**Kick-off: powered walking trainer for small children**

Children's rehabilitation clinics want to start gait training at two to four years, when existing leg exoskeletons are far too large. We will build a powered leg exoskeleton for them, 30 a year.

**Users.** Children of 75 to 95 cm, who weigh 9 to 15 kg. The frame is to be rated for 25 kg. Therapists refit it between children with hand tools. The child wears the clinic's training shoe, at most 62 mm wide, with a heel welt 56 mm wide and 8 mm high.

**Movement.** It must step forward with the foot rolling from heel to toe, and step sideways. That needs 10° up and 15° down at the ankle, and 15° outward at the hip. The child must also be able to sit with hips and knees at 90°.

**The adult.** An adult walks behind and keeps the balance. The grips must stay between 950 and 1,450 mm from the floor at every setting. Each must take a 100 N backward pull when the adult catches a stumble. The adult must be able to stop the machine without letting go. A stop or a dead battery must not let the knees fold.

**Limits.** Mass 12 kg. It must pass between training rails 700 mm apart. One charge must last two hours of training, three quarters of it spent walking. It is used indoors and gets sweaty. It will be assessed to IEC 80601-2-78.

**Cost.** Parts and labour under €25,000 each.

**Making.** We are a small medical equipment maker with our own sewing room, sheet metal, machining and assembly. Firms nearby do moulding, casting, forging, extrusion, composites, printing, finishing and circuit boards.

The designer's answer:

**What a stride asks**

Forward steps with foot roll need hip, knee and ankle to bend. Side steps need the hip to swing outward as well. That makes four powered axes a leg, eight in all.

Walking asks roughly 0.9 N m per kg of body at the hip, 0.7 at the knee and 1.5 at the ankle. At 25 kg that is 23, 18 and 38 N m. For the sideways axis I take the stance leg holding the pelvis level alone. The child without that leg is 21.5 kg, and about 9 kg of machine hangs with it. The axis lies 95 mm from the middle, and the lifted leg draws the centre of this load some 30 mm further away. That makes 30.5 × 9.81 × 0.125 = 37 N m, or about 45 with the hips at their widest.

A child's hip stands at about half its height. The hip axis must therefore go from about 375 to 475 mm above the floor.

**Eight drives from one motor**

The cost aim pushes me to one motor and one driver board for all axes: 240 of each a year, though the motors come with two lengths of shaft. I choose a flat brushless motor, 70 W, 128 mN m, 27 mm long. A slender motor of that power is some 70 mm long. On the knee axis it would add over 40 mm a side and fill the 700 mm between the rails.

Hip and knee get a size 17 strain-wave set of 120:1 on the joint's axis. It gives 0.128 × 120 × 0.75 = 11.5 N m steadily, 26 at peak, and 240°/s. A crossed roller bearing, 50 × 66 × 8, carries the tilting load in 8 mm of width.

The same drive fails at the ankle, 26 N m against 38, and a larger one would stand out beside the foot. It also falls short of the 37 N m of the sideways axis. Both get a ball screw instead, driven through a 20:30 bevel pair, so that a motor turn moves the screw 2 mm. At 80% efficiency that pushes 2π × 0.128 / 0.002 × 0.8 = 320 N.

- **Ankle:** the screw stands behind the calf on a 65 mm lever and gives 21 N m steadily and 45 at peak. The lever shrinks to 59 mm with the toes 15° up, which still leaves 40 N m.
- **Abduction:** the screw leans between the pelvis and the hip housing on an 81 mm lever and gives over 25 and 55 N m. At 20° out the lever is only 42 mm, and the torque about half. There the leg is in the air, and lifting it needs some 6 N m by my estimate.

The abduction axle stands out behind the pelvis, and the leg hangs in front of it. Stance puts 299 N on the hip axis, 83 mm ahead of the axle's shoulder, and the hip drive can add 26 N m: 51 N m together. The actuator pulls within 7 mm of that shoulder and adds little. A 20 mm axle of 7075 with a 12 mm bore has a section modulus of 684 mm³, so it sees 75 MPa, or some 170 at the shoulder's 0.4 mm fillet, against a yield near 500. Fatigue there is still to be worked out. Two bearings in front and one 33 mm behind them share the moment.

**A frame that grows with the child**

Moulded carbon legs would be lighter, but 30 sets a year do not pay for their moulds, and the lengths must change. I use 7075 plates and milled slides with holes at a 10 mm pitch. The thigh goes from 150 to 190 mm and the shank from 170 to 250, so the hip stands 375 to 495 mm high. Each hip moves out by 20 mm and the toe plate forward by 20 mm. The therapist needs only hex keys, though some width screws lie behind the vest's sides.

Where a joint carries side load I do not trust screw friction. The knee head sits on the thigh slide with four M4 screws and two 4 mm dowels, 23 mm apart. The worst side moment is an estimated 62 N m, which puts 62 / 0.023 = 2.7 kN on each dowel, or 215 MPa in shear. The unhardened ISO 2338 pins in the model can fail at about 240, so hardened ISO 8734 ones must replace them.

Drive housings are turned and hip blocks milled. Flat outer plates are cut by laser and then bored. Motor boxes, caps and cuffs are sintered in PA12: they have hoods, posts and undercuts, and at 240 boxes a year a mould is hard to earn back within the cost aim. The foot is a folded 5052 channel, with the forks' seats milled after folding so that both ankle pins line up. A printed cup holds the shoe's heel by its welt. The metal parts that we make are anodised or stainless because of sweat.

The handles are 22.2 mm tubes with a 2 mm wall, 72 mm apart at the pelvis and spread to 340 mm at the tips. The worst section is in the upper clamp, 687 mm below the tip. There 100 N gives 68.7 N m on about 590 mm³, or 116 MPa, against 276 MPa yield for 6061-T6. IEC 60601-1 asks a factor of 2.5 on the 310 MPa tensile strength where a patient is held, and this is 2.7. A pin hole there would leave 465 mm³, 148 MPa and only 2.1, so the pins that stop the handles from twisting are in the lower clamp alone.

**Power, and its loss**

Both legs draw about 2.5 A while walking, and logic, relays and brakes 1.1 A. With three quarters of the time spent walking, the average is 0.75 × 2.5 + 1.1 = 3.0 A. At that, 6 Ah in two rows of cells would just last two hours, with nothing left for age. The bought 25.2 V pack therefore has a third row of seven and 9 Ah, in a rear case 67 mm deep.

One latching stop button sits on a grip and one on the rear case. Either cuts the motor power and the brake supply. Each knee has a permanent-magnet brake that shuts without current and holds 0.4 × 120 = 48 N m. Hips and ankles have none. Relays short their motor windings, so they yield slowly while the adult holds the child upright on locked knees.

One cable chain runs down each leg from box to box. It carries power and data in eight-pole plugs, and hoods on the box caps take any pull. The loops hang outside with slack for the bending joints, which makes them the widest thing on the machine.

**Building and mending**

Each rotary drive is built onto its outer plate before the joint round it, and each screw actuator as a unit. The axles and roll arms go on the width slides, and these on the back plate. Each leg is built from the hip down, with its cuffs and ankle actuator, and bolted to its roll arm, and then the abduction actuator is pinned in. Handles, rear case and vest follow, then the cables and the zero of each joint. Four screws free a box cap and bare its board.

**Against the brief**

- **Children of 75 to 95 cm:** met in leg length, 375 to 495 mm. Whether one size of cuff suits them all is to be tested. An average four-year-old, at about 103 cm, needs a larger machine.
- **25 kg rating:** the drives' peaks cover the child at 26, 26 and at least 40 N m, and 55 sideways on the upright leg. The machine's own weight comes on top, which takes the hip to 35 N m and the ankle to 58, so the therapist must enter the child's weight, and above 15 kg the controller must not start powered walking, a lock that the model lacks so far. At 15 kg it needs 26 and 43 N m. Even that takes the hip's whole peak, and the ankle gives only 40 with the toes 15° up. Unless slow walking is worked out to ask less, the hip needs a stronger drive and the ankle a longer lever. Slow walking and the frame are to be tested. Holding a leg out level needs about 12 N m at the hip at the shortest setting and 17 at the longest. That is over the steady 11.5 but within the peak, so it can only be brief.
- **Movement:** met in range. Ankle 15° up and 20° down, hip 20° outward, hips and knees to 100°. With the hip straight the controller stops the knee at 85°, short of where the ankle drive would meet the pelvis.
- **Grip height:** met, about 1,090 to 1,320 mm over all settings.
- **100 N on each grip:** the tubes hold it by calculation, at 116 MPa, if their supplier certifies the 310 MPa, which is a typical strength and not a guaranteed one, and otherwise they need a thicker wall; the clamps and the back plate are to be tested.
- **Stopping from the grip:** met, by the button on one handle. The one on the rear case sits at about the height of the adult's knee and stands 6 mm out of its collar. Whether a stride can press it by mistake is to be tested.
- **Knees after power loss:** met in normal stance, 48 N m against 18 for the child, or about 28 with the machine's weight. It is not shown for a knee locked in mid-swing: at 65° and full length, 39 kg on it ask 39 × 9.81 × 0.116 = 44 N m before any jolt. That load must be worked out, and may call for a stronger brake. The rest relies on the adult. One adult must first lower a 25 kg dummy safely from mid-stride; if that fails, the hips need brakes too, which cost mass and running time and are not in the model that follows. This trial, the buyer's answer on the mass and the other open points in this list hold up its release.
- **Mass of 12 kg:** missed. The parts add up to about 14.0 kg, even with holes and slots in housings and slides; the pack's third row takes 0.4 of it. Will the buyer accept that?
- **700 mm rails:** met, about 570 mm over the cables and 610 at the widest hips.
- **Two hours:** to be tested. The estimate gives 3.0 hours on a new pack, and 2.5 of steady walking. When age has taken a fifth, 7.2 Ah are left, which last 2.4 hours of training.
- **Shoe:** met for the modelled shoe. The channel is 65 mm wide inside, and the heel cup takes a welt 56.6 mm wide and 8.2 high. Between the nuts at the ankle there are 61 mm, where the modelled shoe has 59; the clinic's must be measured there.
- **Refitting with hand tools:** met, though the cables' slack at the longest setting is to be tested.
- **Sweat and IEC 80601-2-78:** to be tested. The screws are only zinc-plated and should become stainless.
- **Cost:** not costed. The single motor and board, and parts without moulds, serve it, but parts and labour must be priced before release.

design.py (build123d, millimetres) builds the pieces and their assembly, and ends with product, the parts list, where each made piece names the folder of its shop programs. Its other words: bodies: what moves as one, the first standing still; joins: how the copies of a body hold; joints: a tree, each at 0 in the pose drawn; loops: pins that close a linkage; couples: gears, screws, belts and cables; springs: their two ends; cables: drawn only; order: each copy with the way it comes from, and how far; show: about six seconds of the product at work; carries: the load of its use; yearly: how many are made in a year; spec: the ratings, loads, sizes and flows of such a product; drives: what moves each axis; tools: tool points with their payload; balances: it walks, flies, swims or balances; tolerances: datums, sizes and fits that matter, by piece. Part 1 of 5:

FILE: design.py
"""Powered leg exoskeleton for the gait training of small children: eight drives, four a leg."""

from collections import defaultdict
from math import acos, asin, atan2, cos, degrees, hypot, pi, radians, sin, tan

from build123d import *


# x runs to the wearer's left, y backward, z up. Places are given for the left side.

# ---- Stock and fasteners
SHEET, FOLD_T, PLATE, HEEL_T, BAR_T, THICK = 3.04, 3.42, 4.76, 6.35, 7.94, 9.53
LEATHER, WEBBING, PADDING, LINER, RUBBER = 3, 1.5, 4, 2, 3
LEAD = 0.4  # lead-in chamfers
SLIP = 0.02  # play of spigots and pilots, off the shaft
REAM_STOCK = 0.2  # what a drill leaves for the reamer
PITCH = {2: 0.4, 2.5: 0.45, 3: 0.5, 4: 0.7, 5: 0.8, 10: 1.5, 12: 1}
CLEARANCE = {2: 2.4, 2.5: 2.9, 3: 3.4, 4: 4.5, 5: 5.5}
COUNTERBORE = {2.5: 5, 3: 6, 4: 7.5, 5: 9.5}
CAP_HEAD = {2: (3.8, 1.5), 2.5: (4.5, 2), 3: (5.5, 2.5), 4: (7, 3), 5: (8.5, 4)}  # ISO 4762: head, key
BUTTON_HEAD = {2.5: (4.7, 1.4, 1.5), 3: (5.7, 1.65, 2), 4: (7.6, 2.2, 2.5)}  # ISO 7380: head, height, key
SUNK_HEAD, SUNK_KEY = 2.24, {3: 2, 4: 2.5, 5: 3}  # ISO 10642
INSERT_D, INSERT_L = 4, 4
WASHER_D, WASHER_T, KEY_HOLE = 12, 1, 4.5
CLINCH_HOLE, CLINCH_D, CLINCH_H = 5.4, 7.9, 2
BEARINGS = {686: (6, 8.2, 13, 5), 6804: (20, 23.8, 32, 7), 71803: (17, 19.9, 26, 5), 71901: (12, 15.8, 24, 6)}  # bore, inner ring, outside, width
INDEX = 10  # pitch of all adjusting holes

# ---- Axes
HIP_Z, KNEE_Z, ANKLE_Z = 375, 225, 55
ROLL_X = 95  # the abduction axis, level with the hip axis
HIP_X, KNEE_X = 170, 179  # inner faces of the plates that carry the rotary drives
THIGH_X, FOOT_X = 152.5, 75
ABDUCTION, HIP_FLEXION, KNEE_FLEXION, ANKLE_FLEXION = (-5, 20), (-20, 100), (0, 100), (-20, 15)
OVERRUN = 2  # degrees from the end of a range to its hard stop; the straight knee has none

# ---- Flat brushless motor, 24 V 70 W, with its box and driver: z from its mounting face
MOTOR_D, MOTOR_L, MOTOR_PCD, MOTOR_PILOT, MOTOR_SHAFT, SHAFT_FLAT = 42.8, 26.7, 22, 16, 4, 1.5
LONG_SHAFT, SHORT_SHAFT = 20.6, 11  # the short one is ordered so
MAGNET_D, MAGNET_L = 6, 3
BOX_W, BOX_H, BOX_L, CAP_L, BOX_WALL = 60, 66, 27, 21, 2
BOX_SCREWS = (47, 53)
BOX_SLOT = (4, 12, 19)  # width, length, height of its middle
BOARD_W, BOARD_H, BOARD_T, BOARD_Z = 55, 61, 1.6, 32
CAP_SEAT = 40.5
SOCKET_W, SOCKET_H, SOCKET_L, SOCKET_Y = 15.6, 7.4, 9.9, 10  # Micro-Fit 3.0, eight poles
PLUG_W, PLUG_H, PLUG_IN, PLUG_OUT = 13.4, 5.8, 7, 11
PEG_D, PEG_BACK, PEGS = 3, 4.6, (-2.35, 2.35)  # its pegs in the board
BODY_H, HOOD_WALL, LOOP_D, TRUNK_D = 10, 1.6, 9, 6.5  # the plug's body, the hood behind it; the bus cable with and without a braided sleeve
MOTOR_PLUG, ENCODER_PLUG, BRAKE_PLUG, FILM_PLUG = (-3.5, 23.5), (10, -23), (-0.5, -23), (-9.5, -23)  # on top of the board
MOTOR_PLUG_SIZE, ENCODER_PLUG_SIZE, BRAKE_PLUG_SIZE, FILM_PLUG_SIZE = (17, 9.7, 7), (10.8, 4.3, 7.3), (5.8, 4.3, 7.3), (8.3, 4.3, 7.3)
BOARD_NOTCHES = [(-16, 6, 8), (0, 22, -3)]  # u, width and depth of the leads' ways through its upper and lower edge
MOTOR_PEG = MOTOR_PLUG[0] + 3.2, MOTOR_PLUG[1]
SHROUD_BORE, SHROUD_LOW, RIB_LOW = 44.4, 6, 23
SERVICE_W, SERVICE_H, SERVICE_AT, SERVICE_PADS = 12, 16, (-12, 19), (-23.2, 19)

# ---- Rotary drive of hip and knee: z outward from the inner face of its plate
DRIVE_D, BOSS_D, FLANGE_D, FLANGE_T = 76, 44, 68, 6
SPLINE_D, SPLINE_BORE, SPLINE_T, SPLINE_PCD, SPLINE_SCREWS = 60, 43.8, 5, 54, 8  # strain-wave set, size 17
CUP_L, CUP_FLOOR, CUP_BORE, CUP_PCD, CUP_SCREWS = 12.5, 2.5, 15, 21, 6
WAVE_BORE, WAVE_HUB, SET_SCREW_Z = 8, 13.6, -13
STRAIN_RATIO = 120
ROLLER_BORE, ROLLER_SPLIT, ROLLER_D, ROLLER_T = 50, 58, 66, 8  # crossed roller bearing
SPLINE_SEAT, CUP_END = -FLANGE_T - SPLINE_T, -FLANGE_T - CUP_L
ROLLER_TOP = -21
DRIVE_END = ROLLER_TOP - ROLLER_T
RING_BORE, RING_PCD, RING_SCREWS, RING_GAP = 61, 71, 6, 0.1  # the gap lets the ring clamp the bearing
COLLAR_D, OUTPUT_PCD, DOWEL_D = 55, 39, 4
STOP_D, STOP_R = 5, 34
DOWEL_SEAT, STOP_SEAT = DOWEL_D - 0.02, STOP_D - 0.02
CUP_DOWEL_D, WAVE_WASHER, WASHER_ROOM = 3, (10.4, 12.8, 1), 0.8  # the washer's bore, outside and free height
CUP_DOWEL_SEAT, STOP_GROOVE = CUP_DOWEL_D - 0.02, 3.2
CUP_DOWEL_HOLE, CUP_POSITION = 3.05, 0.02  # the pilot alone centres the flexspline, and the dowels back up its screws: it is ordered with holes so wide
WEB_BORE, WEB_HOLE_D, WEB_HOLE_ANGLE = 46, 5.5, 15  # a lightening hole in the housing's web on each side of each spline screw
RELIEF_PCD, RELIEF_D, RELIEF_ANGLE, RELIEF_FLOOR = 31, 10, 38, 2  # and a blind one in the motor flange on each side of each motor screw

# ---- Knee brake: a permanent magnet shuts it, and current frees it
BRAKE_D, BRAKE_L, BRAKE_GAP, BRAKE_BORE, BRAKE_SUNK = 28, 10, 0.15, 5, 2.5
ARMATURE_T, ARMATURE_HUB, ARMATURE_L, BRAKE_FLAT, BRAKE_LEAD_Z = 2, 12, 6.5, 2, -34

# ---- Linear actuator of abduction and ankle: z from its lower pin along the screw, x toward the motor
CASE_W, CASE_D, CASE_LOW, CASE_TOP, LID_T, APEX, GREASE_Z = 30, 40, 24, 77.5, 4.5, 55, 46
LOWER_BEARING, UPPER_BEARING, WHEEL_SHOULDER = 34, 70.5, 48.5
MODULE, PINION_TEETH, WHEEL_TEETH, TOOTH_FACE, BACKLASH = 0.8, 20, 30, 4, 0.16
WHEEL_SCREW_Z, SPINDLE_FLAT = 43.3, 5.5
SCREW_D, SCREW_LEAD, SCREW_REACH = 8, 3, 85  # ball screw; its reach from the upper pin
NUT_D, NUT_SEAT, NUT_TOP, NUT_NOSE = 14, 65, 77, 6
SPIRAL_BORE, SPIRAL_D, SPIRAL_SEAT = 9, 13, 78.5  # the telescopic cover of the screw, 8 long when shut
SLEEVE_D, SLEEVE_BORE = 10.5, 8.7  # round the screw's lower end
MOTOR_PLATE_T, SPIGOT_D, SPIGOT_L, PLATE_SCREWS, LID_SCREWS = 5, 29, 1.5, (32, 38), 33
EYE_R, EYE_T, EYE_DROP, PIN_D, BUSH_D = 7, 12, 11, 6, 8
FOOT_LOW, FOOT_WINDOW, FOOT_SCREWS = 5, (9, 21), 24
CLEVIS_L, CLEVIS_W, CLEVIS_GAP, CLEVIS_BASE, CLEVIS_H, CLEVIS_SCREWS = 22, 22, 12.4, 5, 17, 13
CLIP_GROOVE, CLIP_T = 4, 0.7  # DIN 6799

# ---- Joint encoders
ENCODER_L, ENCODER_W, ENCODER_T, ENCODER_NOSE, NOSE_L, ENCODER_SCREWS = 28, 16, 4, 12, 4.5, 19
TRACK_D, TRACK_T, TRACK_Z = 56, 3, -40
READER_W, READER_T, READER_SCREWS, READER_GAP, READER_ANGLE = 10, 6, 14, 0.5, 13

# ---- Pelvis: the back plate's u and v run from the middle, level with the hips
BACK_Y = 68
SLIDE_Y = BACK_Y + PLATE
STRUT_Y = SLIDE_Y + BAR_T / 2  # the plane of the abduction actuators
STRUT_TOP = 565
BACK_LOW, BACK_TOP, BACK_WAIST, BACK_SHOULDER = -35, 200, 68, 76
BACK_WINDOWS = [(0, 57, 58, 86), (0, 154, 58, 62)]  # u, v, width, height
WIDTH_SCREWS, WIDTH_STEPS = [(58, -23), (48, 23), (58, 170), (48, 190)], 3
GUIDE_STUDS, STUD_D, STUD_HEAD = [(50, 0), (50, 179)], 8, (12, 2)  # each slide hangs on two
SPINE_IN, SLIDE_IN = 60, 20
SPINE_SLOT_W, SPINE_SLOT_L, SPINE_SLOTS = 9, 44, (86, 136)  # lightening slots, and the heights of their middles
GUSSET_WINDOW = [(-28, 24, 4), (1, 24, 4), (-28, 63, 4)]  # about the abduction axis
VEST_SCREWS, SEAT_SCREWS = [(-15, 3), (15, 3), (-15, 112), (15, 112)], [(-24, -27), (24, -27)]
AXLE_FLANGE, AXLE_FLANGE_T, AXLE_PILOT, AXLE_PCD, AXLE_THREAD, AXLE_BORE, AXLE_ROOT = 40, 5, 23.5, 31, 16, 12, 0.4
ARM_Y, ARM_HUB, ARM_HUB_L, ARM_LIP, ARM_H, ARM_T = 81.5, 42, 56.5, 1.5, 30, 11
SPACER_L, TAIL_L, TAIL_W, TAIL_STOP_R, TAIL_STOP_D = 33, 33, 10, 28, 8
TAIL_STOP_SEAT = TAIL_STOP_D - 0.02
AXLE_END = ARM_Y + ARM_LIP + 3 * BEARINGS[6804][3] + SPACER_L  # two bearings in front, one behind
AXLE_CAP_T, COVER_T, COVER_PCD = 4, 9, 37

# ---- Handles
TUBE_D, TUBE_WALL, GRIP_TUBE_D, GRIP_TUBE_WALL = 22.225, 2, 25.4, 1.5
HANDLE_X, HANDLE_Y, POST_LOW, POST_TOP = 36, 95, 415, 670
BOW_RISE, BOW_RUN, BOW_NECK, BOW_SLANT, GRIP_SLANT, BOW_R = 116, 210, 62, 29, 8, 90
SLEEVE_LAP, GRIP_TUBE_L, GRIP_D, GRIP_L, GRIP_RINGS, GRIP_PITCH = 45, 168, 36, 104, 6, 15
HANDLE_SPIGOT_L, SPIGOT_BORE, BOW_PLUG_BORE, SEAM_SCREW, SEAM_GAP = 80, 9.5, 15, 11, 0.5
SPIGOT_END_BORE, SPIGOT_CORE = 14, 18  # the spigot is bored out at both ends, to so far from the seam
CLAMP_Z, CLAMP_L, CLAMP_H, CLAMP_T, CLAMP_SLIT = (435, 510), 118, 16, 18, 1
CLAMP_SCREWS, CLAMP_MOUNTS, SADDLE_MOUNTS, POST_PIN = (-53, 0, 53), (-18, 18), (-45, 45), 5
POST_PIN_SEAT = POST_PIN - 0.02
TETHER_W, TETHER_TAIL, TETHER_RISE, TETHER_WRAP, TETHER_AT, TETHER_TURN = 25, 84, 100, 197, 51, 22
BUTTON_D, GRIP_BORE = 12, 24.7

# ---- Rear case: u and v from its middle
REAR_W, REAR_H, REAR_D, REAR_WALL, REAR_FLOOR, REAR_Z = 143, 195, 65, 2, 3, 468
REAR_POSTS, LID_HOLE = (132, 184), 3.6  # ISO 273 coarse for M3: tray and lid shrink unlike
PACK_W, PACK_H, PACK_T, PACK_V, CELL_D = 131, 69, 57, 51, 18.4  # three rows of seven cells
PACK_PAD, PACK_SEAT = 3, 2  # the foam under the pack, free and squeezed
MAIN_W, MAIN_H, MAIN_V, MAIN_LIFT, MAIN_SCREWS = 136, 66, -50, 5, (118, 54)
PACK_PLUG, STOP_PLUGS, PANEL_PLUGS = (0, 3.8), [(0, 28), (-44, 28)], [(36, 28), (-24, 28)]  # on the main board: case stop and grip stop; switch and jack
PACK_PLUG_SIZE, PACK_POLES, STOP_PLUG_SIZE, PANEL_PLUG_SIZE = (15.7, 8.2, 20), 7.2, (12.4, 5.8, 10), (7.4, 5.8, 10)  # XT60, JST XH
STOP_AT, SWITCH_AT, JACK_AT, STOP_HOLE = (0, 0), (40, 0), (-40, 0), 16
LID_POSTS, STOP_GUARD, SWITCH_GUARD = [(-18, 0), (18, 0)], (40, 12), (29, 23, 8)  # the guards' outsides and heights

# ---- Hip housing and thigh: u backward and v up from the hip axis
HIP_WIDE, HOOD_IN, HOOD_OUT, HOOD_EDGE, SWEEP_R = 45, 38.5, 42, -7, 43
TOWER_FRONT, TOWER_REAR, TOWER_TOP, TOWER_LOW = 22, 88, 61, -17
HIP_PLATE_R, HIP_TAIL = 44, -76
HIP_SCREWS = [(28, 55), (30, 39), (83, 55), (83, 22), (52, -11.5)]
ARM_SCREWS, ARM_SCREW_V = (-10, -35), 8
HIP_DOWELS, ARM_DOWEL_V, DOWEL_DEPTH = [(29, 47), (81, 0)], 10.5, 6
HOOD_FULL, HOOD_SCREWS = 155, (112, 148, 180)  # degrees: the hood has its whole width to the first
DISC_LOW, DISC_TOP, OUTPUT_SUNK, WEB_REAR, WEB_LOW = -44, -34, 7, 28, -70
TONGUE_W, TONGUE_FRONT, TONGUE_REAR, TONGUE_END = 22, -24, -6, -107
THIGH_W, THIGH_FRONT, FLANK_REAR, THIGH_TOP = 32, -34, -12, -30
THIGH_SCREWS, THIGH_HOLES, THIGH_SLOT = (-46, -56), 6, 11

# ---- Knee and shank: u backward and v up from the knee axis
KNEE_WIDE, KNEE_HALF, KNEE_TOP, KNEE_LOW, KNEE_STEP = 43, 42, 57, -49, -58
HEAD_LOW, HEAD_TOP = 42, 72
HEAD_SCREW_ROWS, HEAD_DOWEL_ROW = [(9, 50.5), (16, 65)], (23, 46.5)  # spacing and height of each pair; the lower screws and the dowels lie under the cover
HEAD_SIDE_SCREWS = [(-36, 31), (-24, 49), (0, 49), (22, 49), (36, 31)]
HEAD_END_SCREWS, KNEE_POSTS, POST_D, POST_THREAD = [(-38, 57), (31.5, 48)], [(-34, -41), (34, -41)], 9.525, 10
CUFF_ARM_U, CUFF_ARM_V, CUFF_ARM_H, CUFF_ARM_SCREWS = 41, 52, 20, 10
COVER_WALL, HUB_D, PLATE_POCKET = 2, 48, 3
GUIDE_IN, GUIDE_OUT, GUIDE_HALF, GUIDE_FRONT, GUIDE_REAR, GUIDE_HOLES = 107, 130.5, 56, -42, 20, 9
BAR_X, BAR_FRONT, BAR_REAR, BAR_PLAY = 116, -36, 12, 0.15
BAR_SLOT_U, BAR_CLAMPS = -12, (38, 50)
GUIDE_WINDOWS = [(-26.5, 27), (-26.5, 45), (2.5, 39)]
BRIDGE_FRONT, BRIDGE_REAR, BRIDGE_Z, BRIDGE_H, BRIDGE_SCREWS = 37, 48, 155, 24, 12
STRAP_PLATE_SCREWS, CALF_STRAP_Z = (137, 86), 108

# ---- Foot: x and y from the ankle, z from the floor, but the forks' from the ankle too
FOOT_HALF, FOLD_R, FOLD_K, RAIL_TOP, TAB_TOP, FOOT_FRONT, FOOT_REAR = 36, 4.5, 0.43, 25, 39, -80, 78
FORK_HALF, FORK_T, FORK_TOP, FORK_FLOOR, FORK_LOW, FORK_PLAY = 15, 20, 12, -13, -40, 0.2
FORK_SCREWS, FORK_SUNK, FORK_DOWELS = [(-8, -34), (8, -34), (0, -23)], 5, [(-10, -22), (10, -22)]
TAB_SKIM = 0.4  # milled off each tab after folding, so that the two forks stand in line
ANKLE_PIN_D, ANKLE_BUSH_D, ANKLE_BUSH_L, BUSH_PLAY, PRESS = 7.98, 10, 4, 0.05, 0.03
BRACKET_T = 6.3
HEEL_Y = BRIDGE_REAR + CLEVIS_H
SOLE_W, HEEL_BAR_L, HEEL_SCREWS = 54, 24, 38
TOE_TIP, TOE_END, TOE_W, TOE_SCREWS, TOE_SCREW_X, TOE_SUNK = -114, -22, 62, (-70, -50), 18, 0.4
FILM_D, FILM_T, FILMS_Y = 18, 0.5, (-90, 25)
FILM_LEAD_BOWS = [(12, -65), (-12, -33), (12, -1)]  # slack in the toe film's lead, which the toe plate takes up when it is set forward
FOOT_STRAP_Y, FOOT_STRAP_Z, FOOT_STRAP_TILT = -48, 19, 25
WELT_HALF, WELT_REAR, WELT_R, WELT_H = 28, 46, 18, 8  # the heel of the shoe's sole
CUP_FRONT, CUP_REAR, CUP_TOP, CUP_LIP, CUP_SCREW = 30, 50, 28, 2.3, (42, 18)

# ---- Cuffs, straps and vest
THIGH_R, CALF_R, CUFF_WALL, CUFF_CORNER, CUFF_SCREWS, CUFF_SEAT = 37, 34, 3, 10, 28, 4  # the limbs in their liners; the back's corners are so much fuller than round
THIGH_CUFF_X, THIGH_CUFF_Y, CALF_CUFF_X, CALF_CUFF_Y = 67, -7, 73.5, -3
THIGH_CUFF_Z, THIGH_BAND, THIGH_STRAP_Z = (232, 287), 264, 246
CALF_CUFF_Z, CALF_BAND = (92, 205), (126, 167)
CLAMP_HEAD_WAY, CLAMP_MOUTH_R = 11, 2  # the calf cuff's open slot for the heads of the shank's clamp screws
STRAP_W, STUD_STRAP_W, STRAP_END, STRAP_SLOT = 24, 30, 11, (27, 11)
STRAP_HOLES, STRAP_PITCH, STUD_SLIT = (-3, -2, -1, 0, 1), 8, (8, 0.5)  # holes are counted from the one in use
BELT_W, BELT_Z, BUCKLE_L, BUCKLE_W, BUCKLE_T, BUCKLE_X = 25, (367, 467), 46, 31, 8, 38
LADDER_X, LADDER_R, BELT_SEAM, BELT_TAIL, CALF_TAIL = 15, 1.5, 45, 42, 28  # the bars that the webbing goes round, and what is left to pull on
VEST_HALF, VEST_FRONT, VEST_Z, VEST_REAR_R, VEST_FRONT_R, VEST_FLAP = 95, -72, (354, 520), 60, 25, 18
BIB_HALF, BIB_SKIRT, BIB_Z = 64, 84, (321, 517)
SEAT_W, SEAT_LOW, SEAT_R, SEAT_SLOT, SEAT_TAIL, SEAT_PAD_W = 38, 314, 20, -18, 40, 56
CLAMP_BAR_W, CLAMP_BAR_L, VEST_SEAT, SEAT_GRIP, BACK_PAD_T = 14, 60, 2.5, 1.3, 6  # seat and grip are the padding and the webbing as the bars squeeze them
DUMMY_TOP, KNEE_BALL = 600, 28

UP, DOWN = (0, 0, 1), (0, 0, -1)
EAST, WEST, NORTH, SOUTH = (1, 0, 0), (-1, 0, 0), (0, 1, 0), (0, -1, 0)
LOW = (Align.CENTER, Align.CENTER, Align.MIN)


# ======== Features

def on(way, *points):
    """Places whose z points out of a face."""
    return [Plane(point, z_dir=way).location for point in points]


def level(points, z, way=UP):
    return on(way, *[(u, v, z) for u, v in points])


def circle(pcd, count, start=0):
    return [(pcd / 2 * cos(radians(start + 360 * k / count)), pcd / 2 * sin(radians(start + 360 * k / count))) for k in range(count)]


def grid(width, height):
    return [(u * width / 2, v * height / 2) for u in (-1, 1) for v in (-1, 1)]


def moved(places, along):
    return [place * Pos(0, 0, along) for place in places]


def holes(places, d, depth, lead=0.0):
    with Locations(*moved(places, -depth / 2)):
        Hole(d / 2, depth / 2)
    if lead:
        with Locations(*moved(places, -lead)):
            Cone(d / 2, d / 2 + lead, lead, align=LOW, mode=Mode.SUBTRACT)


def blind_threads(places, m, depth):
    """Tapped so deep, and drilled two pitches further."""
    holes(places, m - PITCH[m], depth + 2 * PITCH[m])
    holes(places, m, depth)


def blind_seats(places, d, depth):
    """Reamed so deep for a dowel, and drilled further."""
    holes(places, round(d, 1) - REAM_STOCK, depth + 1.5)
    holes(places, d, depth, 0.3)


def counterbores(places, m, sunk, depth):
    holes(places, CLEARANCE[m], depth)
    holes(places, COUNTERBORE[m], sunk)


def countersinks(places, m, depth, sunk=0.0):
    holes(places, CLEARANCE[m], depth, (SUNK_HEAD * m - CLEARANCE[m]) / 2 + sunk)


def outline(*corners):
    """A polygon; a corner (u, v, r) is rounded."""
    with BuildSketch() as sketch:
        Polygon(*[corner[:2] for corner in corners], align=None)
        for u, v, *r in corners:
            if r:
                fillet(sketch.vertices().sort_by_distance((u, v, 0))[0], r[0])
    return sketch.sketch


def both_sides(*corners):
    return [*corners, *[(-u, *rest) for u, *rest in corners[::-1]]]


def contour(corners):
    """The (radius, z) points of a turned piece from its corners (diameter, z), or (diameter, z, chamfer)."""
    points, out = [Vector(d / 2, z) for d, z, *_ in corners], []
    for k, (corner, point) in enumerate(zip(corners, points)):
        beside = (points[k - 1], points[(k + 1) % len(points)])
        out += [point + (other - point).normalized() * corner[2] for other in beside] if corner[2:] else [point]
    return [(point.X, point.Y) for point in out]


def half_section(corners):
    return Plane.XZ * outline(*contour(corners))


def groove(root, low, high):
    revolve(half_section([(root, low), (2 * root, low), (2 * root, high), (root, high)]), mode=Mode.SUBTRACT)


def arc_slot(radius, start, sweep, width):
    with BuildSketch() as slot:
        with BuildLine(mode=Mode.PRIVATE) as track:
            CenterArc((0, 0), radius, start, sweep)
        SlotArc(track.line.edge(), width)
    return slot.sketch


def allowance(t, radius, angle, k=0.5):
    return radians(abs(angle)) * (radius + k * t)


def rolled(t, bend, x):
    """Where a bend takes the point x of a flat blank."""
    start, radius, angle = bend
    length, centre = allowance(t, radius, angle), t + radius if angle > 0 else -radius
    share = min(max((x - start) / length, 0), 1)
    return Pos(start, 0, centre) * Rot(0, -angle * share, 0) * Pos(x - start - share * length, 0, -centre)


def fold(blank, t, bends, k=0.5):
    """Gives a blank its thickness and folds it about lines along y. bends: (x where it begins, inner radius, angle: up if positive)."""
    frame, start, leaves, rolls = Location(), -1000, [], []
    for x, radius, angle in bends:
        length, centre = allowance(t, radius, angle, k), t + radius if angle > 0 else -radius
        leaves.append((frame, start, x))
        rolls.append((frame, x, length, centre, angle))
        frame = frame * Pos(x, 0, centre) * Rot(0, -angle, 0) * Pos(-x - length, 0, -centre)
        start = x + length
    for frame, low, high in [*leaves, (frame, start, 1000)]:
        with BuildSketch() as leaf:
            add(blank)
            with Locations(((low + high) / 2, 0)):
                Rectangle(high - low, 1000, mode=Mode.INTERSECT)
        extrude(frame * leaf.sketch, t, dir=Plane(frame).z_dir)
    for frame, x, length, centre, angle in rolls:
        for span in blank.intersect(Edge.make_line((x + length / 2, -500), (x + length / 2, 500))).edges():
            low, high = sorted(end.Y for end in span.vertices())
            section = frame * Plane.YZ.offset(x).location * outline((low, 0), (high, 0), (high, t), (low, t))
            revolve(section, Axis(frame * on(SOUTH if angle > 0 else NORTH, (x, 0, centre))[0]), abs(angle))


def webbing_run(*legs):
    """The bends and the length of a strap from its legs: a straight length, then (radius, angle), and so on."""
    bends, x = [], legs[0]
    for (radius, angle), straight in zip(legs[1::2], legs[2::2]):
        bends.append((x, radius, angle))
        x += allowance(WEBBING, radius, angle) + straight
    return bends, x


def handed(side):
    if side < 0:
        mirror(about=Plane.YZ, mode=Mode.REPLACE)


def polar(radius, angle):
    return radius * cos(radians(angle)), radius * sin(radians(angle))


# ======== Standard parts

def shank_and_socket(m, length, top, key, depth):
    revolve(half_section([(0, 0), (0, -length), (m, -length, 0.12 * m), (m, 0)]))
    with BuildSketch(Plane.XY.offset(top)) as socket:
        RegularPolygon(key / 2, 6, major_radius=False)
    extrude(socket.sketch, -depth, mode=Mode.SUBTRACT)


def make_cap_screw(m, length):
    head, key = CAP_HEAD[m]
    with BuildPart() as screw:
        revolve(half_section([(0, 0), (head, 0), (head, m, 0.1 * m), (0, m)]))
        shank_and_socket(m, length, m, key, 0.55 * m)
    return screw.part


def make_button_screw(m, length):
    head, height, key = BUTTON_HEAD[m]
    with BuildPart() as screw:
        with BuildSketch(Plane.XZ):
            with BuildLine():
                Polyline((0.4 * m, height), (0, height), (0, 0), (head / 2, 0), (head / 2, 0.15 * height))
                RadiusArc((0.4 * m, height), (head / 2, 0.15 * height), 0.6 * head)
            make_face()
        revolve()
        shank_and_socket(m, length, height, key, 0.7 * height)
    return screw.part


def make_sunk_screw(m, length):
    head = SUNK_HEAD * m
    with BuildPart() as screw:
        revolve(half_section([(0, 0), (0, -head / 2), (head, 0)]))
        shank_and_socket(m, length, 0, SUNK_KEY[m], 0.44 * m)
    return screw.part


def make_set_screw(length):
    with BuildPart() as screw:
        shank_and_socket(3, length, 0, 1.5, 0.39 * length)
    return screw.part


def make_dowel(d, length):
    with BuildPart() as dowel:
        revolve(half_section([(0, 0), (d, 0, 0.1 * d), (d, length, 0.1 * d), (0, length)]))
    return dowel.part


def make_ring(bore, outside, length, z=0):
    """Washers, bushes, inserts and bearing rings."""
    with BuildPart() as ring:
        revolve(half_section([(bore, z), (outside, z), (outside, z + length), (bore, z + length)]))
    return ring.part


def make_inner_ring(size):
    bore, split, _, width = BEARINGS[size]
    with BuildPart() as ring:
        revolve(half_section([(bore, 0, 0.3), (split, 0), (split, width), (bore, width, 0.3)]))
    return ring.part


def make_outer_ring(size):
    _, split, outside, width = BEARINGS[size]
    with BuildPart() as ring:
        revolve(half_section([(split + 0.1, 0), (outside, 0, 0.3), (outside, width, 0.3), (split + 0.1, width)]))
    return ring.part


def make_o_ring():
    with BuildPart() as ring:
        Torus((65 + 1.5) / 2, 1.5 / 2)
    return ring.part


def make_clip():
    with BuildPart() as clip:
        with BuildSketch():
            Circle(4.5)
            Circle(CLIP_GROOVE / 2, mode=Mode.SUBTRACT)
            Polygon((0, -1.7), (5, -1.7), (5, 1.7), (0, 1.7), align=None, mode=Mode.SUBTRACT)
        extrude(amount=CLIP_T)
    return clip.part


def make_panel_nut(d, flats, height):
    with BuildPart() as nut:
        with BuildSketch():
            RegularPolygon(flats / 2, 6, major_radius=False)
            Circle(d / 2, mode=Mode.SUBTRACT)
        extrude(amount=height)
    return nut.part


def make_clinch_nut():
    with BuildPart() as nut:
        revolve(half_section([(4, -0.9), (CLINCH_HOLE, -0.9), (CLINCH_HOLE, 0), (CLINCH_D, 0), (CLINCH_D, CLINCH_H), (4, CLINCH_H)]))
    return nut.part


def make_magnet():
    with BuildPart() as magnet:
        revolve(half_section([(0, 0), (MAGNET_D, 0, 0.2), (MAGNET_D, MAGNET_L, 0.2), (0, MAGNET_L)]))
    return magnet.part


# ======== Bought units

MOTOR_HOLES = circle(MOTOR_PCD, 3, 90)


def make_motor_stator():
    with BuildPart() as stator:
        revolve(half_section([(4.1, -1.5), (MOTOR_PILOT - SLIP, -1.5, 0.3), (MOTOR_PILOT - SLIP, 0), (MOTOR_D, 0), (MOTOR_D, 5), (12, 5), (12, 23), (4.1, 23)]))
        with BuildSketch(Plane.XY.offset(9)):
            Circle(9)
            Circle(5, mode=Mode.SUBTRACT)
            with PolarLocations(13, 12):
                Rectangle(9, 4)
        extrude(amount=12)
        holes(level(MOTOR_HOLES, 0, DOWN), 3, 4.5)
    return stator.part


def make_motor_rotor(shaft):
    with BuildPart() as rotor:
        revolve(half_section([(0, -shaft), (MOTOR_SHAFT, -shaft, 0.3), (MOTOR_SHAFT, 23.5), (36, 23.5), (36, 6), (MOTOR_D, 6), (MOTOR_D, MOTOR_L, 1), (0, MOTOR_L)]))
        with Locations((0, SHAFT_FLAT + 1, -shaft)):
            Box(MOTOR_SHAFT, 2, 8.5, align=LOW, mode=Mode.SUBTRACT)
    return rotor.part


SPLINE_HOLES, CUP_HOLES = circle(SPLINE_PCD, SPLINE_SCREWS, 22.5), circle(CUP_PCD, CUP_SCREWS)
CUP_DOWELS, BRAKE_HOLES = circle(CUP_PCD, 3, 30), circle(CUP_PCD, 3, 90)


def make_circular_spline():
    with BuildPart() as spline:
        d = SPLINE_D - SLIP
        revolve(half_section([(SPLINE_BORE, SPLINE_SEAT), (d, SPLINE_SEAT, 0.5), (d, -FLANGE_T, 0.5), (SPLINE_BORE, -FLANGE_T)]))
        holes(level(SPLINE_HOLES, -FLANGE_T), CLEARANCE[3], SPLINE_T)
    return spline.part


def make_flexspline():
    outside, inside, floor = SPLINE_BORE - 0.2, SPLINE_BORE - 1.4, CUP_END + CUP_FLOOR
    with BuildPart() as cup:
        revolve(half_section([(CUP_BORE, CUP_END), (outside, CUP_END), (outside, -FLANGE_T), (inside, -FLANGE_T), (inside, CUP_END + 0.6), (28, CUP_END + 0.6), (28, floor), (CUP_BORE, floor)]))
        holes(level(CUP_HOLES, floor), CLEARANCE[3], CUP_FLOOR)
        holes(level(CUP_DOWELS, floor), CUP_DOWEL_HOLE, CUP_FLOOR)
    return cup.part


def make_wave_generator():
    d = SPLINE_BORE - 1.6
    with BuildPart() as wave:
        revolve(half_section([(WAVE_BORE, -FLANGE_T), (WAVE_BORE, SET_SCREW_Z - 2.5), (WAVE_HUB, SET_SCREW_Z - 2.5), (WAVE_HUB, SPLINE_SEAT + 0.5), (d, SPLINE_SEAT + 0.5), (d, -FLANGE_T)]))
        holes(on(NORTH, (0, WAVE_HUB / 2, SET_SCREW_Z)), 3, WAVE_HUB / 2)
    return wave.part


def make_brake_magnet():
    """It hangs under z = 0."""
    pilot = PILOT_BORE - SLIP
    with BuildPart() as magnet:
        revolve(half_section([(6.5, 1.5), (pilot, 1.5, 0.3), (pilot, 0), (BRAKE_D, 0), (BRAKE_D, -BRAKE_L, 0.3), (6.5, -BRAKE_L)]))
        counterbores(level(BRAKE_HOLES, -BRAKE_L, DOWN), 2.5, BRAKE_SUNK, BRAKE_L)
    return magnet.part


def make_brake_armature():
    with BuildPart() as armature:
        revolve(half_section([(BRAKE_BORE, 0, 0.3), (BRAKE_D, 0), (BRAKE_D, -ARMATURE_T), (ARMATURE_HUB, -ARMATURE_T), (ARMATURE_HUB, -ARMATURE_L, 0.3), (BRAKE_BORE, -ARMATURE_L)]))
        holes(on(NORTH, (0, ARMATURE_HUB / 2, ARMATURE_SCREW)), 3, ARMATURE_HUB / 2)
    return armature.part


def bevel_teeth(teeth, mate, first_gap):
    """Cuts straight bevel teeth, 20 degrees, in a blank that lies under its apex."""
    r, cone = MODULE * teeth / 2, atan2(teeth, mate)
    pitch_r = r / cos(cone)
    base_r = pitch_r * cos(radians(20))
    flank = []
    for height in (-1.25, -0.7, -0.2, 0.3, 0.8, 1.3):
        radius = pitch_r + height * MODULE
        pressure = acos(min(base_r / radius, 1))
        half = (pi * MODULE / 2 + BACKLASH / 2) / 2 / pitch_r + tan(pressure) - pressure - tan(radians(20)) + radians(20)
        flank.append((radius * cos(half) - pitch_r, radius * sin(half)))
    heel = [Vector(r + h * cos(cone), t, h * sin(cone) - MODULE * mate / 2) for h, t in flank + [(h, -t) for h, t in flank[::-1]]]
    gap = Solid.make_loft([Wire.make_polygon([point * f for point in heel]) for f in (1.05, 0.66)], ruled=True)
    with PolarLocations(0, teeth, first_gap):
        add(gap, mode=Mode.SUBTRACT)


def bevel_rim(teeth, mate):
    """(diameter, z) of a bevel blank's rim: heel root, heel tip, toe tip, toe root."""
    r, cone, drop = MODULE * teeth / 2, atan2(teeth, mate), MODULE * mate / 2
    toe = 1 - TOOTH_FACE / hypot(r, drop)
    return [(2 * f * (r + h * MODULE * cos(cone)), f * (h * MODULE * sin(cone) - drop)) for f, h in ((1, -1.6), (1, 1), (toe, 1), (toe, -1.6))]


def make_bevel_wheel():
    bore, top, low, rim = BEARINGS[71901][0], WHEEL_SHOULDER - APEX, LOWER_BEARING + BEARINGS[71901][3] - APEX, bevel_rim(WHEEL_TEETH, PINION_TEETH)
    with BuildPart() as wheel:
        revolve(half_section([(bore, low), (15, low), (15, low + 1), (19, low + 1), (19, rim[0][1]), *rim, (15, top), (bore, top)]))
        bevel_teeth(WHEEL_TEETH, PINION_TEETH, 0)
        holes(on(WEST, (-9.5, 0, WHEEL_SCREW_Z - APEX)), 3, 9.5)
    return wheel.part


def make_bevel_pinion():
    rim = bevel_rim(PINION_TEETH, WHEEL_TEETH)
    with BuildPart() as pinion:
        revolve(half_section([(0, -17), (10, -17), (10, rim[0][1]), *rim, (0, rim[-1][1])]))
        bevel_teeth(PINION_TEETH, WHEEL_TEETH, 180 / PINION_TEETH)
        with BuildSketch():
            Circle((MOTOR_SHAFT + SLIP) / 2)
            with Locations((-SHAFT_FLAT - SLIP - 1, 0)):
                Rectangle(2, MOTOR_SHAFT, mode=Mode.SUBTRACT)
        extrude(amount=-17, mode=Mode.SUBTRACT)
    return pinion.part


def make_ball_screw():
    with BuildPart() as screw:
        revolve(half_section([(0, -SCREW_REACH), (SCREW_D, -SCREW_REACH, 0.8), (SCREW_D, -EYE_DROP), (5, -EYE_DROP), (5, -EYE_DROP + 6, 0.5), (0, -EYE_DROP + 6)]))
    return screw.part


def make_ball_nut():
    with BuildPart() as nut:
        bore, low = SCREW_D + 0.1, NUT_SEAT - NUT_NOSE
        revolve(half_section([(bore, low), (12, low, 0.6), (12, NUT_SEAT), (NUT_D - SLIP, NUT_SEAT), (NUT_D - SLIP, NUT_TOP), (bore, NUT_TOP)]))
        with Locations((0, 7, NUT_TOP), (0, -7, NUT_TOP)):
            Box(NUT_D, 2, 3, mode=Mode.SUBTRACT)
    return nut.part


def make_screw_cover(length):
    return make_ring(SPIRAL_BORE, SPIRAL_D, length)


ENCODER_HOLES = [(0, -ENCODER_SCREWS / 2), (0, ENCODER_SCREWS / 2)]
READER_HOLES = [(0, -READER_SCREWS / 2), (0, READER_SCREWS / 2)]


def make_joint_encoder():
    with BuildPart() as encoder:
        with BuildSketch():
            SlotOverall(ENCODER_L, ENCODER_W, rotation=90)
        extrude(amount=ENCODER_T)
        with BuildSketch():
            Circle(ENCODER_NOSE / 2)
        extrude(amount=-NOSE_L)
        holes(level(ENCODER_HOLES, ENCODER_T), CLEARANCE[2.5], ENCODER_T)
    return encoder.part


def make_read_head():
    with BuildPart() as head:
        Box(READER_W, READER_SCREWS + 6, READER_T, align=LOW)
        holes(level(READER_HOLES, READER_T), CLEARANCE[2.5], READER_T)
    return head.part


def make_bus_socket():
    """Its mouth is at x = 0 and faces +x."""
    with BuildPart() as socket:
        Box(SOCKET_L, SOCKET_W, SOCKET_H, align=(Align.MAX, Align.CENTER, Align.MIN))
        with BuildSketch(Plane.YZ):
            add(plug_key(0.1))
        extrude(amount=-PLUG_IN, mode=Mode.SUBTRACT)
        extrude(Plane.XZ * outline((-3.5, SOCKET_H), (-1.5, SOCKET_H), (-3.5, SOCKET_H + 0.5)), 1.5, both=True)
    return socket.part


def plug_key(play=0.0):
    w, low, top = (PLUG_W + play) / 2, (SOCKET_H - PLUG_H - play) / 2, (SOCKET_H + PLUG_H + play) / 2
    return outline((-w, low), (w, low), (w, top - 1.2), (w - 1.2, top), (-w + 1.2, top), (-w, top - 1.2))


def make_bus_plug():
    with BuildPart() as plug:
        extrude(Plane.YZ * plug_key(), -PLUG_IN)
        with BuildSketch(Plane.YZ):
            with Locations((0, SOCKET_H / 2)):
                RectangleRounded(SOCKET_W, BODY_H, 2)
        extrude(amount=PLUG_OUT)
        latch = [(0, 0.6), (0, 1.3), (-6, 1.3), (-6, 0.6), (-4.5, 0.05), (-3.55, 0.05), (-3.55, 0.6)]
        extrude(Plane.XZ * outline(*[(x, SOCKET_H + z) for x, z in latch]), 2, both=True)
    return plug.part


def make_board_plug(length, width, height):
    with BuildPart() as plug:
        Box(length, width, height * 0.6, align=LOW)
        Box(length - 2, width - 1, height, align=LOW)
    return plug.part


def make_service_plug():
    with BuildPart() as plug:
        Box(SERVICE_W, SERVICE_H, 13, align=LOW)
        with Locations((0, 0, 13)), GridLocations(4.5, 4.2, 2, 3):
            Box(3, 3, 10, mode=Mode.SUBTRACT)
    return plug.part


def make_battery():
    with BuildPart() as pack:
        with BuildSketch(Plane.XZ):
            with Locations((0, PACK_T / 2)):
                RectangleRounded(PACK_W, PACK_T, CELL_D / 2)
        extrude(amount=PACK_H / 2, both=True)
    return pack.part


def make_emergency_stop():
    with BuildPart() as stop:
        revolve(half_section([(0, -28), (STOP_HOLE, -28, 1), (STOP_HOLE, 0), (24, 0), (24, 3), (14, 3), (14, 9), (30, 9), (30, 18, 3), (0, 18)]))
    return stop.part


def make_grip_button():
    with BuildPart() as button:
        revolve(half_section([(0, -18), (BUTTON_D, -18, 0.5), (BUTTON_D, 0), (16, 0), (16, 1.5), (12, 1.5), (12, 3.5, 0.8), (0, 3.5)]))
    return button.part


def make_power_switch():
    with BuildPart() as switch:
        with Locations((0, 0, -11)):
            Box(19, 12.7, 11, align=LOW)
        with Locations((0, 0, -17.1)):
            Box(7.8, 4.8, 6.1, align=LOW)
        Box(21, 15, 2, align=LOW)
        extrude(Plane.XZ * outline((-8.3, 2), (8.3, 2), (8.3, 5.1), (-8.3, 3.1)), 5, both=True)
    return switch.part


def make_charge_jack():
    with BuildPart() as jack:
        revolve(half_section([(0, -13), (6.5, -13), (6.5, -8), (8, -8), (8, 0), (10, 0), (10, 2), (5.6, 2), (5.6, -8), (0, -8)]))
    return jack.part


def make_foam_grip():
    with BuildPart() as grip:
        revolve(half_section([(GRIP_BORE, 0), (GRIP_D, 0, 3), (GRIP_D, GRIP_L, 3), (GRIP_BORE, GRIP_L)]))
        with Locations(*[(0, 0, GRIP_L - GRIP_PITCH * (k + 1)) for k in range(GRIP_RINGS)]):
            Torus(GRIP_D / 2 + 0.3, 1.3, mode=Mode.SUBTRACT)
    return grip.part


def make_buckle():
    """Side-release buckle for 25 mm webbing, with a ladder lock at each end: its two halves shut, as one piece"""
    turn = LADDER_R + WEBBING
    with BuildPart() as buckle:
        with BuildSketch():
            RectangleRounded(BUCKLE_L, BUCKLE_W, 3)
            with Locations((4, BUCKLE_W / 2 + 6), (4, -BUCKLE_W / 2 - 6)):
                Circle(9, mode=Mode.SUBTRACT)
            with GridLocations(2 * LADDER_X, 1, 2, 1):
                Rectangle(2 * turn + 2, BELT_W + 1, mode=Mode.SUBTRACT)
        extrude(amount=BUCKLE_T)
        with GridLocations(BUCKLE_L, 1, 2, 1):
            Box(BUCKLE_L - 2 * LADDER_X, BELT_W + 1, 2 * turn, align=LOW, mode=Mode.SUBTRACT)
        with Locations((0, 0, turn)), GridLocations(2 * LADDER_X, 1, 2, 1):
            Cylinder(LADDER_R - 0.02, BELT_W + 2, rotation=(90, 0, 0))
        with Locations((-7, 0, BUCKLE_T)):
            Box(1, BUCKLE_W, 2, mode=Mode.SUBTRACT)
    return buckle.part


def make_strap_stud():
    with BuildPart() as stud:
        revolve(half_section([(0, -1), (8, -1), (8, 0), (3, 0), (3, 2 * LEATHER), (0, 2 * LEATHER)]))
        with Locations((0, 0, 2 * LEATHER + 1.9)):
            Sphere(2.4)
    return stud.part


def make_force_film():
    with BuildPart() as film:
        Cylinder(FILM_D / 2, FILM_T, align=LOW)
    return film.part


# ======== The display dummy that the robot holds

def make_dummy_trunk():
    back, front, half = BACK_Y - PADDING - BACK_PAD_T, VEST_FRONT + PADDING + 1, VEST_HALF - PADDING - 1
    middle, seat = (back + front) / 2, SEAT_LOW + WEBBING + PADDING
    with BuildPart() as trunk:
        for z, w, d in ((410, half, back - middle), (535, half, back - middle), (565, 76, 56), (586, 58, 44), (DUMMY_TOP, 26, 20)):
            with BuildSketch(Plane.XY.offset(z - HIP_Z)):
                with Locations((0, middle)):
                    RectangleRounded(2 * w, 2 * d, 0.92 * d)
        loft(ruled=True)
        extrude(Plane.YZ * outline((front, 36), (front, seat - HIP_Z, 30), (back, seat - HIP_Z, 30), (back, 36)), 22, both=True)
    return trunk.part


def make_dummy_thigh():
    length, d = HIP_Z - KNEE_Z, 2 * THIGH_R - 0.1
    with BuildPart() as thigh:
        revolve(Pos(0, THIGH_CUFF_Y, 0) * half_section([(0, 0), (d, 0), (d, 80), (44, 127), (40, length), (28, length + 16), (0, length + 22)]), Axis((0, THIGH_CUFF_Y, 0), UP))
        extrude(Plane.YZ * outline((0, 0), (0, -1), (50, -1), (50, 65)), 40, both=True, mode=Mode.SUBTRACT)
        Sphere(KNEE_BALL)
    return thigh.part


def make_dummy_shank():
    length, d = KNEE_Z - ANKLE_Z, 2 * CALF_R - 0.1
    with BuildPart() as shank:
        revolve(Pos(0, CALF_CUFF_Y, 0) * half_section([(0, -length - 18), (26, -length - 14), (42, -length), (52, -length + 22), (d, -130), (d, -60), (d - 2, -55), (d - 2, -2), (0, -2)]), Axis((0, CALF_CUFF_Y, 0), UP))
        extrude(Plane.YZ * outline((0, 0), (50, -65), (50, 1), (0, 1)), 40, both=True, mode=Mode.SUBTRACT)
        extrude(Plane.YZ * outline((0, 0), (0, 1), (-50, 1), (-50, -6)), 40, both=True, mode=Mode.SUBTRACT)
        with BuildSketch(Plane.YZ):
            Circle(KNEE_BALL + 1)
        extrude(amount=40, both=True, mode=Mode.SUBTRACT)
    return shank.part


SHOE_ROWS = [(43, 30, 42), (34, 52, 46), (8, 59, 47), (-28, 60, 46), (-50, 62, 38), (-76, 62, 26), (-96, 56, 25), (-108, 42, 23), (-113, 24, 19)]  # y, width, height
SHOE_Z = RUBBER + FOLD_T + SHEET + FILM_T


def make_dummy_shoe():
    with BuildPart() as shoe:
        for y, width, height in SHOE_ROWS:
            with BuildSketch(Plane.XZ.offset(-y)):
                add(outline(*both_sides((width / 2, 0, 0.2 * height), (width / 2, height, 0.45 * min(width, 1.3 * height)))))
        loft(ruled=True)
        extrude(outline(*both_sides((WELT_HALF, 0), (WELT_HALF, WELT_REAR, WELT_R))), WELT_H)
        with Locations((0, 0, ANKLE_Z - SHOE_Z)):
            Sphere(29, mode=Mode.SUBTRACT)
    return shoe.part


# ======== Motor box and driver, on all eight drives

BOX_HOLES = grid(*BOX_SCREWS)
BOARD_TOP, CAP_TOP = BOARD_Z + BOARD_T, BOX_L + CAP_L
PLUG_Z, PLUG_WAY = BOARD_TOP + SOCKET_H / 2, (SOCKET_W + 1, BODY_H + 1)


def make_motor_box():
    with BuildPart() as box:
        with BuildSketch():
            RectangleRounded(BOX_W, BOX_H, 2)
            Rectangle(BOX_W - 2 * BOX_WALL, BOX_H - 2 * BOX_WALL, mode=Mode.SUBTRACT)
            with GridLocations(BOX_SCREWS[0] + 1.5, BOX_SCREWS[1] + 1.5, 2, 2):
                RectangleRounded(9, 9, 2)
        extrude(amount=BOX_L)
        with BuildSketch(Plane.XY.offset(RIB_LOW)):  # the ribs of a shroud that keeps the leads off the rotor
            for way in (-1, 1):
                Rectangle(hypot(*BOX_SCREWS), 1.5, rotation=way * degrees(atan2(BOX_SCREWS[1], BOX_SCREWS[0])))
        extrude(amount=BOX_L - RIB_LOW)
        with Locations(*BOX_HOLES):
            Cylinder(3.4, BOARD_Z, align=LOW)
        holes(level(BOX_HOLES, BOARD_Z), CLEARANCE[3], BOARD_Z)
        with Locations(((BOX_W - BOX_WALL) / 2, 0, BOX_L)), GridLocations(1, 2 * SOCKET_Y, 1, 2):  # tongues that shut the cap's notches under the plugs
            Box(BOX_WALL, SOCKET_W, PLUG_Z - PLUG_WAY[1] / 2 - BOX_L, align=LOW)
        with BuildSketch(Plane.YZ):
            with Locations((0, BOX_SLOT[2])):
                RectangleRounded(BOX_SLOT[1], BOX_SLOT[0], 1)
        extrude(amount=BOX_W, both=True, mode=Mode.SUBTRACT)
        with Locations((0, 0, SHROUD_LOW)):
            Cylinder(SHROUD_BORE / 2 + 1, BOX_L - SHROUD_LOW, align=LOW)
        holes(level([(0, 0)], BOX_L), SHROUD_BORE, BOX_L)
    return box.part


def plug_hood(place, rows, wall, top, cable_d):
    """Hooks behind bus plugs, so that screws and not the board take a pull on their cables. place: the sockets' mouth, on the plugs' axis"""
    width, length = max(rows) - min(rows) + PLUG_WAY[0], PLUG_OUT + 0.2
    with BuildPart() as hood:
        with Locations((wall, 0, -BODY_H / 2)):
            Box(length + HOOD_WALL - wall, width + 2 * HOOD_WALL, top + BODY_H / 2, align=(Align.MIN, Align.CENTER, Align.MIN))
            Box(length - wall, width, top + BODY_H / 2 - HOOD_WALL, align=(Align.MIN, Align.CENTER, Align.MIN), mode=Mode.SUBTRACT)
        with BuildSketch(Plane.YZ.offset(length)):
            with Locations(*[(v, -BODY_H / 2) for v in rows]):
                SlotCenterToCenter(BODY_H, cable_d + 0.5, rotation=90)
        extrude(amount=HOOD_WALL, mode=Mode.SUBTRACT)
    add(place * hood.part)


def make_box_cap(notched=False):
    with BuildPart() as cap:
        with BuildSketch(Plane.XY.offset(BOX_L + 0.3)):
            RectangleRounded(BOX_W, BOX_H, 2)
        extrude(amount=CAP_L - 0.3)
        chamfer(cap.edges().group_by(Axis.Z)[-1], 0.8)
        Box(BOX_W - 2 * BOX_WALL, BOX_H - 2 * BOX_WALL, CAP_TOP - BOX_WALL, align=LOW, mode=Mode.SUBTRACT)
        with Locations(*level(BOX_HOLES, BOARD_TOP)):
            Cylinder(3.4, CAP_SEAT - BOARD_TOP, align=LOW)
        with Locations(*level(BOX_HOLES, CAP_SEAT - 2.5)):
            Box(10, 10, CAP_TOP - CAP_SEAT + 1, align=LOW)
        counterbores(level(BOX_HOLES, CAP_TOP), 3, CAP_TOP - CAP_SEAT, CAP_L)
        with Locations((BOX_W / 2, 0, BOX_L)), GridLocations(1, 2 * SOCKET_Y, 1, 2):  # it lifts off over the plugs, and bares their latches
            Box(2 * BOX_WALL, PLUG_WAY[0], PLUG_Z + PLUG_WAY[1] / 2 - BOX_L, align=LOW, mode=Mode.SUBTRACT)
        plug_hood(Pos(BOARD_W / 2, 0, PLUG_Z), (-SOCKET_Y, SOCKET_Y), (BOX_W - BOARD_W) / 2, PLUG_WAY[1] / 2 + HOOD_WALL, LOOP_D)
        with Locations((-BOX_W / 2, 0, CAP_TOP - 7.5)), GridLocations(1, BOX_SCREWS[1], 1, 2):
            Box(1.2, 1.2, 11, mode=Mode.SUBTRACT)
        if notched:  # blind, to keep drips off the board
            with Locations((-BOX_W / 2, 0, BOX_L)):
                Box(BOX_WALL, 14, 7, align=LOW, mode=Mode.SUBTRACT)
    return cap.part

def make_driver_board():
    with BuildPart() as board:
        Box(BOARD_W, BOARD_H, BOARD_T, align=LOW)
        holes(level(BOX_HOLES, BOARD_T), 3.2, BOARD_T)
        for u, width, depth in BOARD_NOTCHES:
            with Locations((u, BOARD_H / 2 * depth / abs(depth), 0)):
                Box(width, 2 * abs(depth), BOARD_T, align=LOW, mode=Mode.SUBTRACT)
        holes(level([(BOARD_W / 2 - PEG_BACK, v + dv) for v in (-SOCKET_Y, SOCKET_Y) for dv in PEGS] + [MOTOR_PEG], BOARD_T), PEG_D, BOARD_T)
    return board.part


# ======== Rotary drive

RING_HOLES = circle(RING_PCD, RING_SCREWS)
OUTPUT_HOLES, OUTPUT_DOWELS = circle(OUTPUT_PCD, 4, 45), circle(OUTPUT_PCD, 2, 90)
OUTPUT_FACE, PILOT_TOP = DRIVE_END + 0.2, CUP_END + 2
PILOT_SEAT = PILOT_TOP - BEARINGS[686][3]
PILOT_BORE, HOUSING_END = 10, DRIVE_END + RING_GAP
WASHER_SEAT, ARMATURE_Z = PILOT_SEAT - WASHER_ROOM, OUTPUT_FACE - BRAKE_L - BRAKE_GAP
ARMATURE_SCREW, SHAFT_SOCKET = -(ARMATURE_T + ARMATURE_L) / 2, PLATE - LONG_SHAFT - 1
SEAL_Z, SEAL_ROOT, SEAL_W = -3, 65.6, 2
MOTOR_SCREW_SEAT = PLATE - 5
WAIST = (65, -18, -8.5)  # diameter, from, to
WEB_END = ROLLER_TOP + 2
WEB_HOLES = [point for way in (-1, 1) for point in circle(SPLINE_PCD, SPLINE_SCREWS, 180 / SPLINE_SCREWS + way * WEB_HOLE_ANGLE)]
RELIEF_HOLES = [point for way in (-1, 1) for point in circle(RELIEF_PCD, len(MOTOR_HOLES), 90 + way * RELIEF_ANGLE)]
SEAL_GROOVE = (SEAL_ROOT, SEAL_Z - SEAL_W / 2, SEAL_Z + SEAL_W / 2)

DRIVE_HOUSING = [(DRIVE_D, HOUSING_END, LEAD), (DRIVE_D, -0.3, LEAD), (FLANGE_D, -0.3, 0.8), (FLANGE_D, -FLANGE_T - 0.5), (SPLINE_D, -FLANGE_T - 0.5, LEAD), (SPLINE_D, SPLINE_SEAT),
                 (WEB_BORE, SPLINE_SEAT), (WEB_BORE, WEB_END), (RING_BORE, WEB_END), (RING_BORE, ROLLER_TOP), (ROLLER_D, ROLLER_TOP), (ROLLER_D, HOUSING_END, LEAD)]
MOTOR_FLANGE = [(FLANGE_D - SLIP, -FLANGE_T, LEAD), (FLANGE_D - SLIP, 0), (BOSS_D - SLIP, 0), (BOSS_D - SLIP, PLATE, LEAD), (MOTOR_PILOT, PLATE, LEAD), (MOTOR_PILOT, PLATE - 2),
                (10, PLATE - 2), (10, 0), (BEARINGS[686][2], 0), (BEARINGS[686][2], -BEARINGS[686][3], 0.3), (45, -BEARINGS[686][3]), (45, -FLANGE_T)]
OUTPUT_FLANGE = [(ROLLER_BORE, OUTPUT_FACE, LEAD), (ROLLER_BORE, ROLLER_TOP), (COLLAR_D, ROLLER_TOP), (COLLAR_D, CUP_END - 1), (28, CUP_END - 1), (28, CUP_END),
                 (CUP_BORE - SLIP, CUP_END), (CUP_BORE - SLIP, PILOT_TOP, 0.3), (BEARINGS[686][2] + SLIP, PILOT_TOP, 0.3), (BEARINGS[686][2] + SLIP, WASHER_SEAT), (PILOT_BORE, WASHER_SEAT),
                 (PILOT_BORE, OUTPUT_FACE)]  # the pilot bearing floats in its seat, against a wave washer
INPUT_SHAFT = [(MOTOR_SHAFT + SLIP, PILOT_SEAT), (BEARINGS[686][0], PILOT_SEAT, 0.3), (BEARINGS[686][0], PILOT_TOP), (WAVE_BORE - SLIP, PILOT_TOP, 0.2), (WAVE_BORE - SLIP, -BEARINGS[686][3], 0.2), (BEARINGS[686][0], -BEARINGS[686][3]),
               (BEARINGS[686][0], 1, 0.3), (MOTOR_SHAFT + SLIP, 1)]
BRAKE_SHAFT = [(0, ARMATURE_Z - ARMATURE_L), (BRAKE_BORE - SLIP, ARMATURE_Z - ARMATURE_L, 0.3), (BRAKE_BORE - SLIP, PILOT_SEAT - 0.5), (BEARINGS[686][0], PILOT_SEAT - 0.5, 0.3), *INPUT_SHAFT[2:],
               (MOTOR_SHAFT + SLIP, SHAFT_SOCKET), (MOTOR_SHAFT - REAM_STOCK, SHAFT_SOCKET), (MOTOR_SHAFT - REAM_STOCK, SHAFT_SOCKET - 1), (0, SHAFT_SOCKET - 1)]


def make_drive_housing():
    with BuildPart() as housing:
        revolve(half_section(DRIVE_HOUSING))
        groove(*WAIST)
        holes(level(WEB_HOLES, SPLINE_SEAT), WEB_HOLE_D, SPLINE_SEAT - WEB_END)
        holes(level(SPLINE_HOLES, SPLINE_SEAT), 3, SPLINE_SEAT - WEB_END)
        blind_threads(level(RING_HOLES, HOUSING_END, DOWN), 2.5, 6.5)
    return housing.part


def make_motor_flange():
    with BuildPart() as flange:
        revolve(half_section(MOTOR_FLANGE))
        groove(*SEAL_GROOVE)
        holes(level(RELIEF_HOLES, -FLANGE_T, DOWN), RELIEF_D, FLANGE_T + RELIEF_FLOOR)
        holes(level(SPLINE_HOLES, 0), CLEARANCE[3], FLANGE_T)
        counterbores(level(MOTOR_HOLES, -FLANGE_T, DOWN), 3, FLANGE_T + MOTOR_SCREW_SEAT, FLANGE_T + PLATE)
    return flange.part


def make_output_flange():
    with BuildPart() as flange:
        revolve(half_section(OUTPUT_FLANGE))
        length = CUP_END - OUTPUT_FACE
        holes(level(CUP_HOLES, CUP_END), 3, length)
        holes(level(CUP_DOWELS, CUP_END), CUP_DOWEL_SEAT, length)
        holes(level(BRAKE_HOLES, CUP_END), 2.5, length)
        holes(level(OUTPUT_HOLES, CUP_END), 5, length)
        holes(level(OUTPUT_DOWELS, OUTPUT_FACE, DOWN), DOWEL_SEAT, length, 0.3)
    return flange.part


def make_input_shaft():
    with BuildPart() as shaft:
        revolve(half_section(INPUT_SHAFT))
        holes(on(NORTH, (0, WAVE_BORE / 2, SET_SCREW_Z)), 3.1, WAVE_BORE / 2)
    return shaft.part


def make_brake_shaft():
    """The knee's input shaft, which goes on through the output flange to the brake."""
    with BuildPart() as shaft:
        revolve(half_section(BRAKE_SHAFT))
        holes(on(NORTH, (0, WAVE_BORE / 2, SET_SCREW_Z)), 3.1, WAVE_BORE / 2)
        with Locations((0, BRAKE_FLAT + 1, ARMATURE_Z - ARMATURE_L)):
            Box(BRAKE_BORE, 2, ARMATURE_L - 1, align=LOW, mode=Mode.SUBTRACT)
    return shaft.part


def make_bearing_ring():
    with BuildPart() as ring:
        with BuildSketch():
            Circle(DRIVE_D / 2)
            Circle(RING_BORE / 2, mode=Mode.SUBTRACT)
        extrude(amount=SHEET)
        holes(level(RING_HOLES, SHEET), CLEARANCE[2.5], SHEET)
    return ring.part


def drive_seat(t):
    """The holes by which a plate carries a rotary drive and its motor box."""
    holes(level([(0, 0)], t / 2), BOSS_D, t)  # bored to the motor flange's pilot
    holes(level(SPLINE_HOLES, t / 2), CLEARANCE[3], t)
    holes(level(BOX_HOLES, t / 2), 3, t)


# ======== Linear actuator

PLATE_HOLES, LID_HOLES = grid(*PLATE_SCREWS), [(0, -LID_SCREWS / 2), (0, LID_SCREWS / 2)]
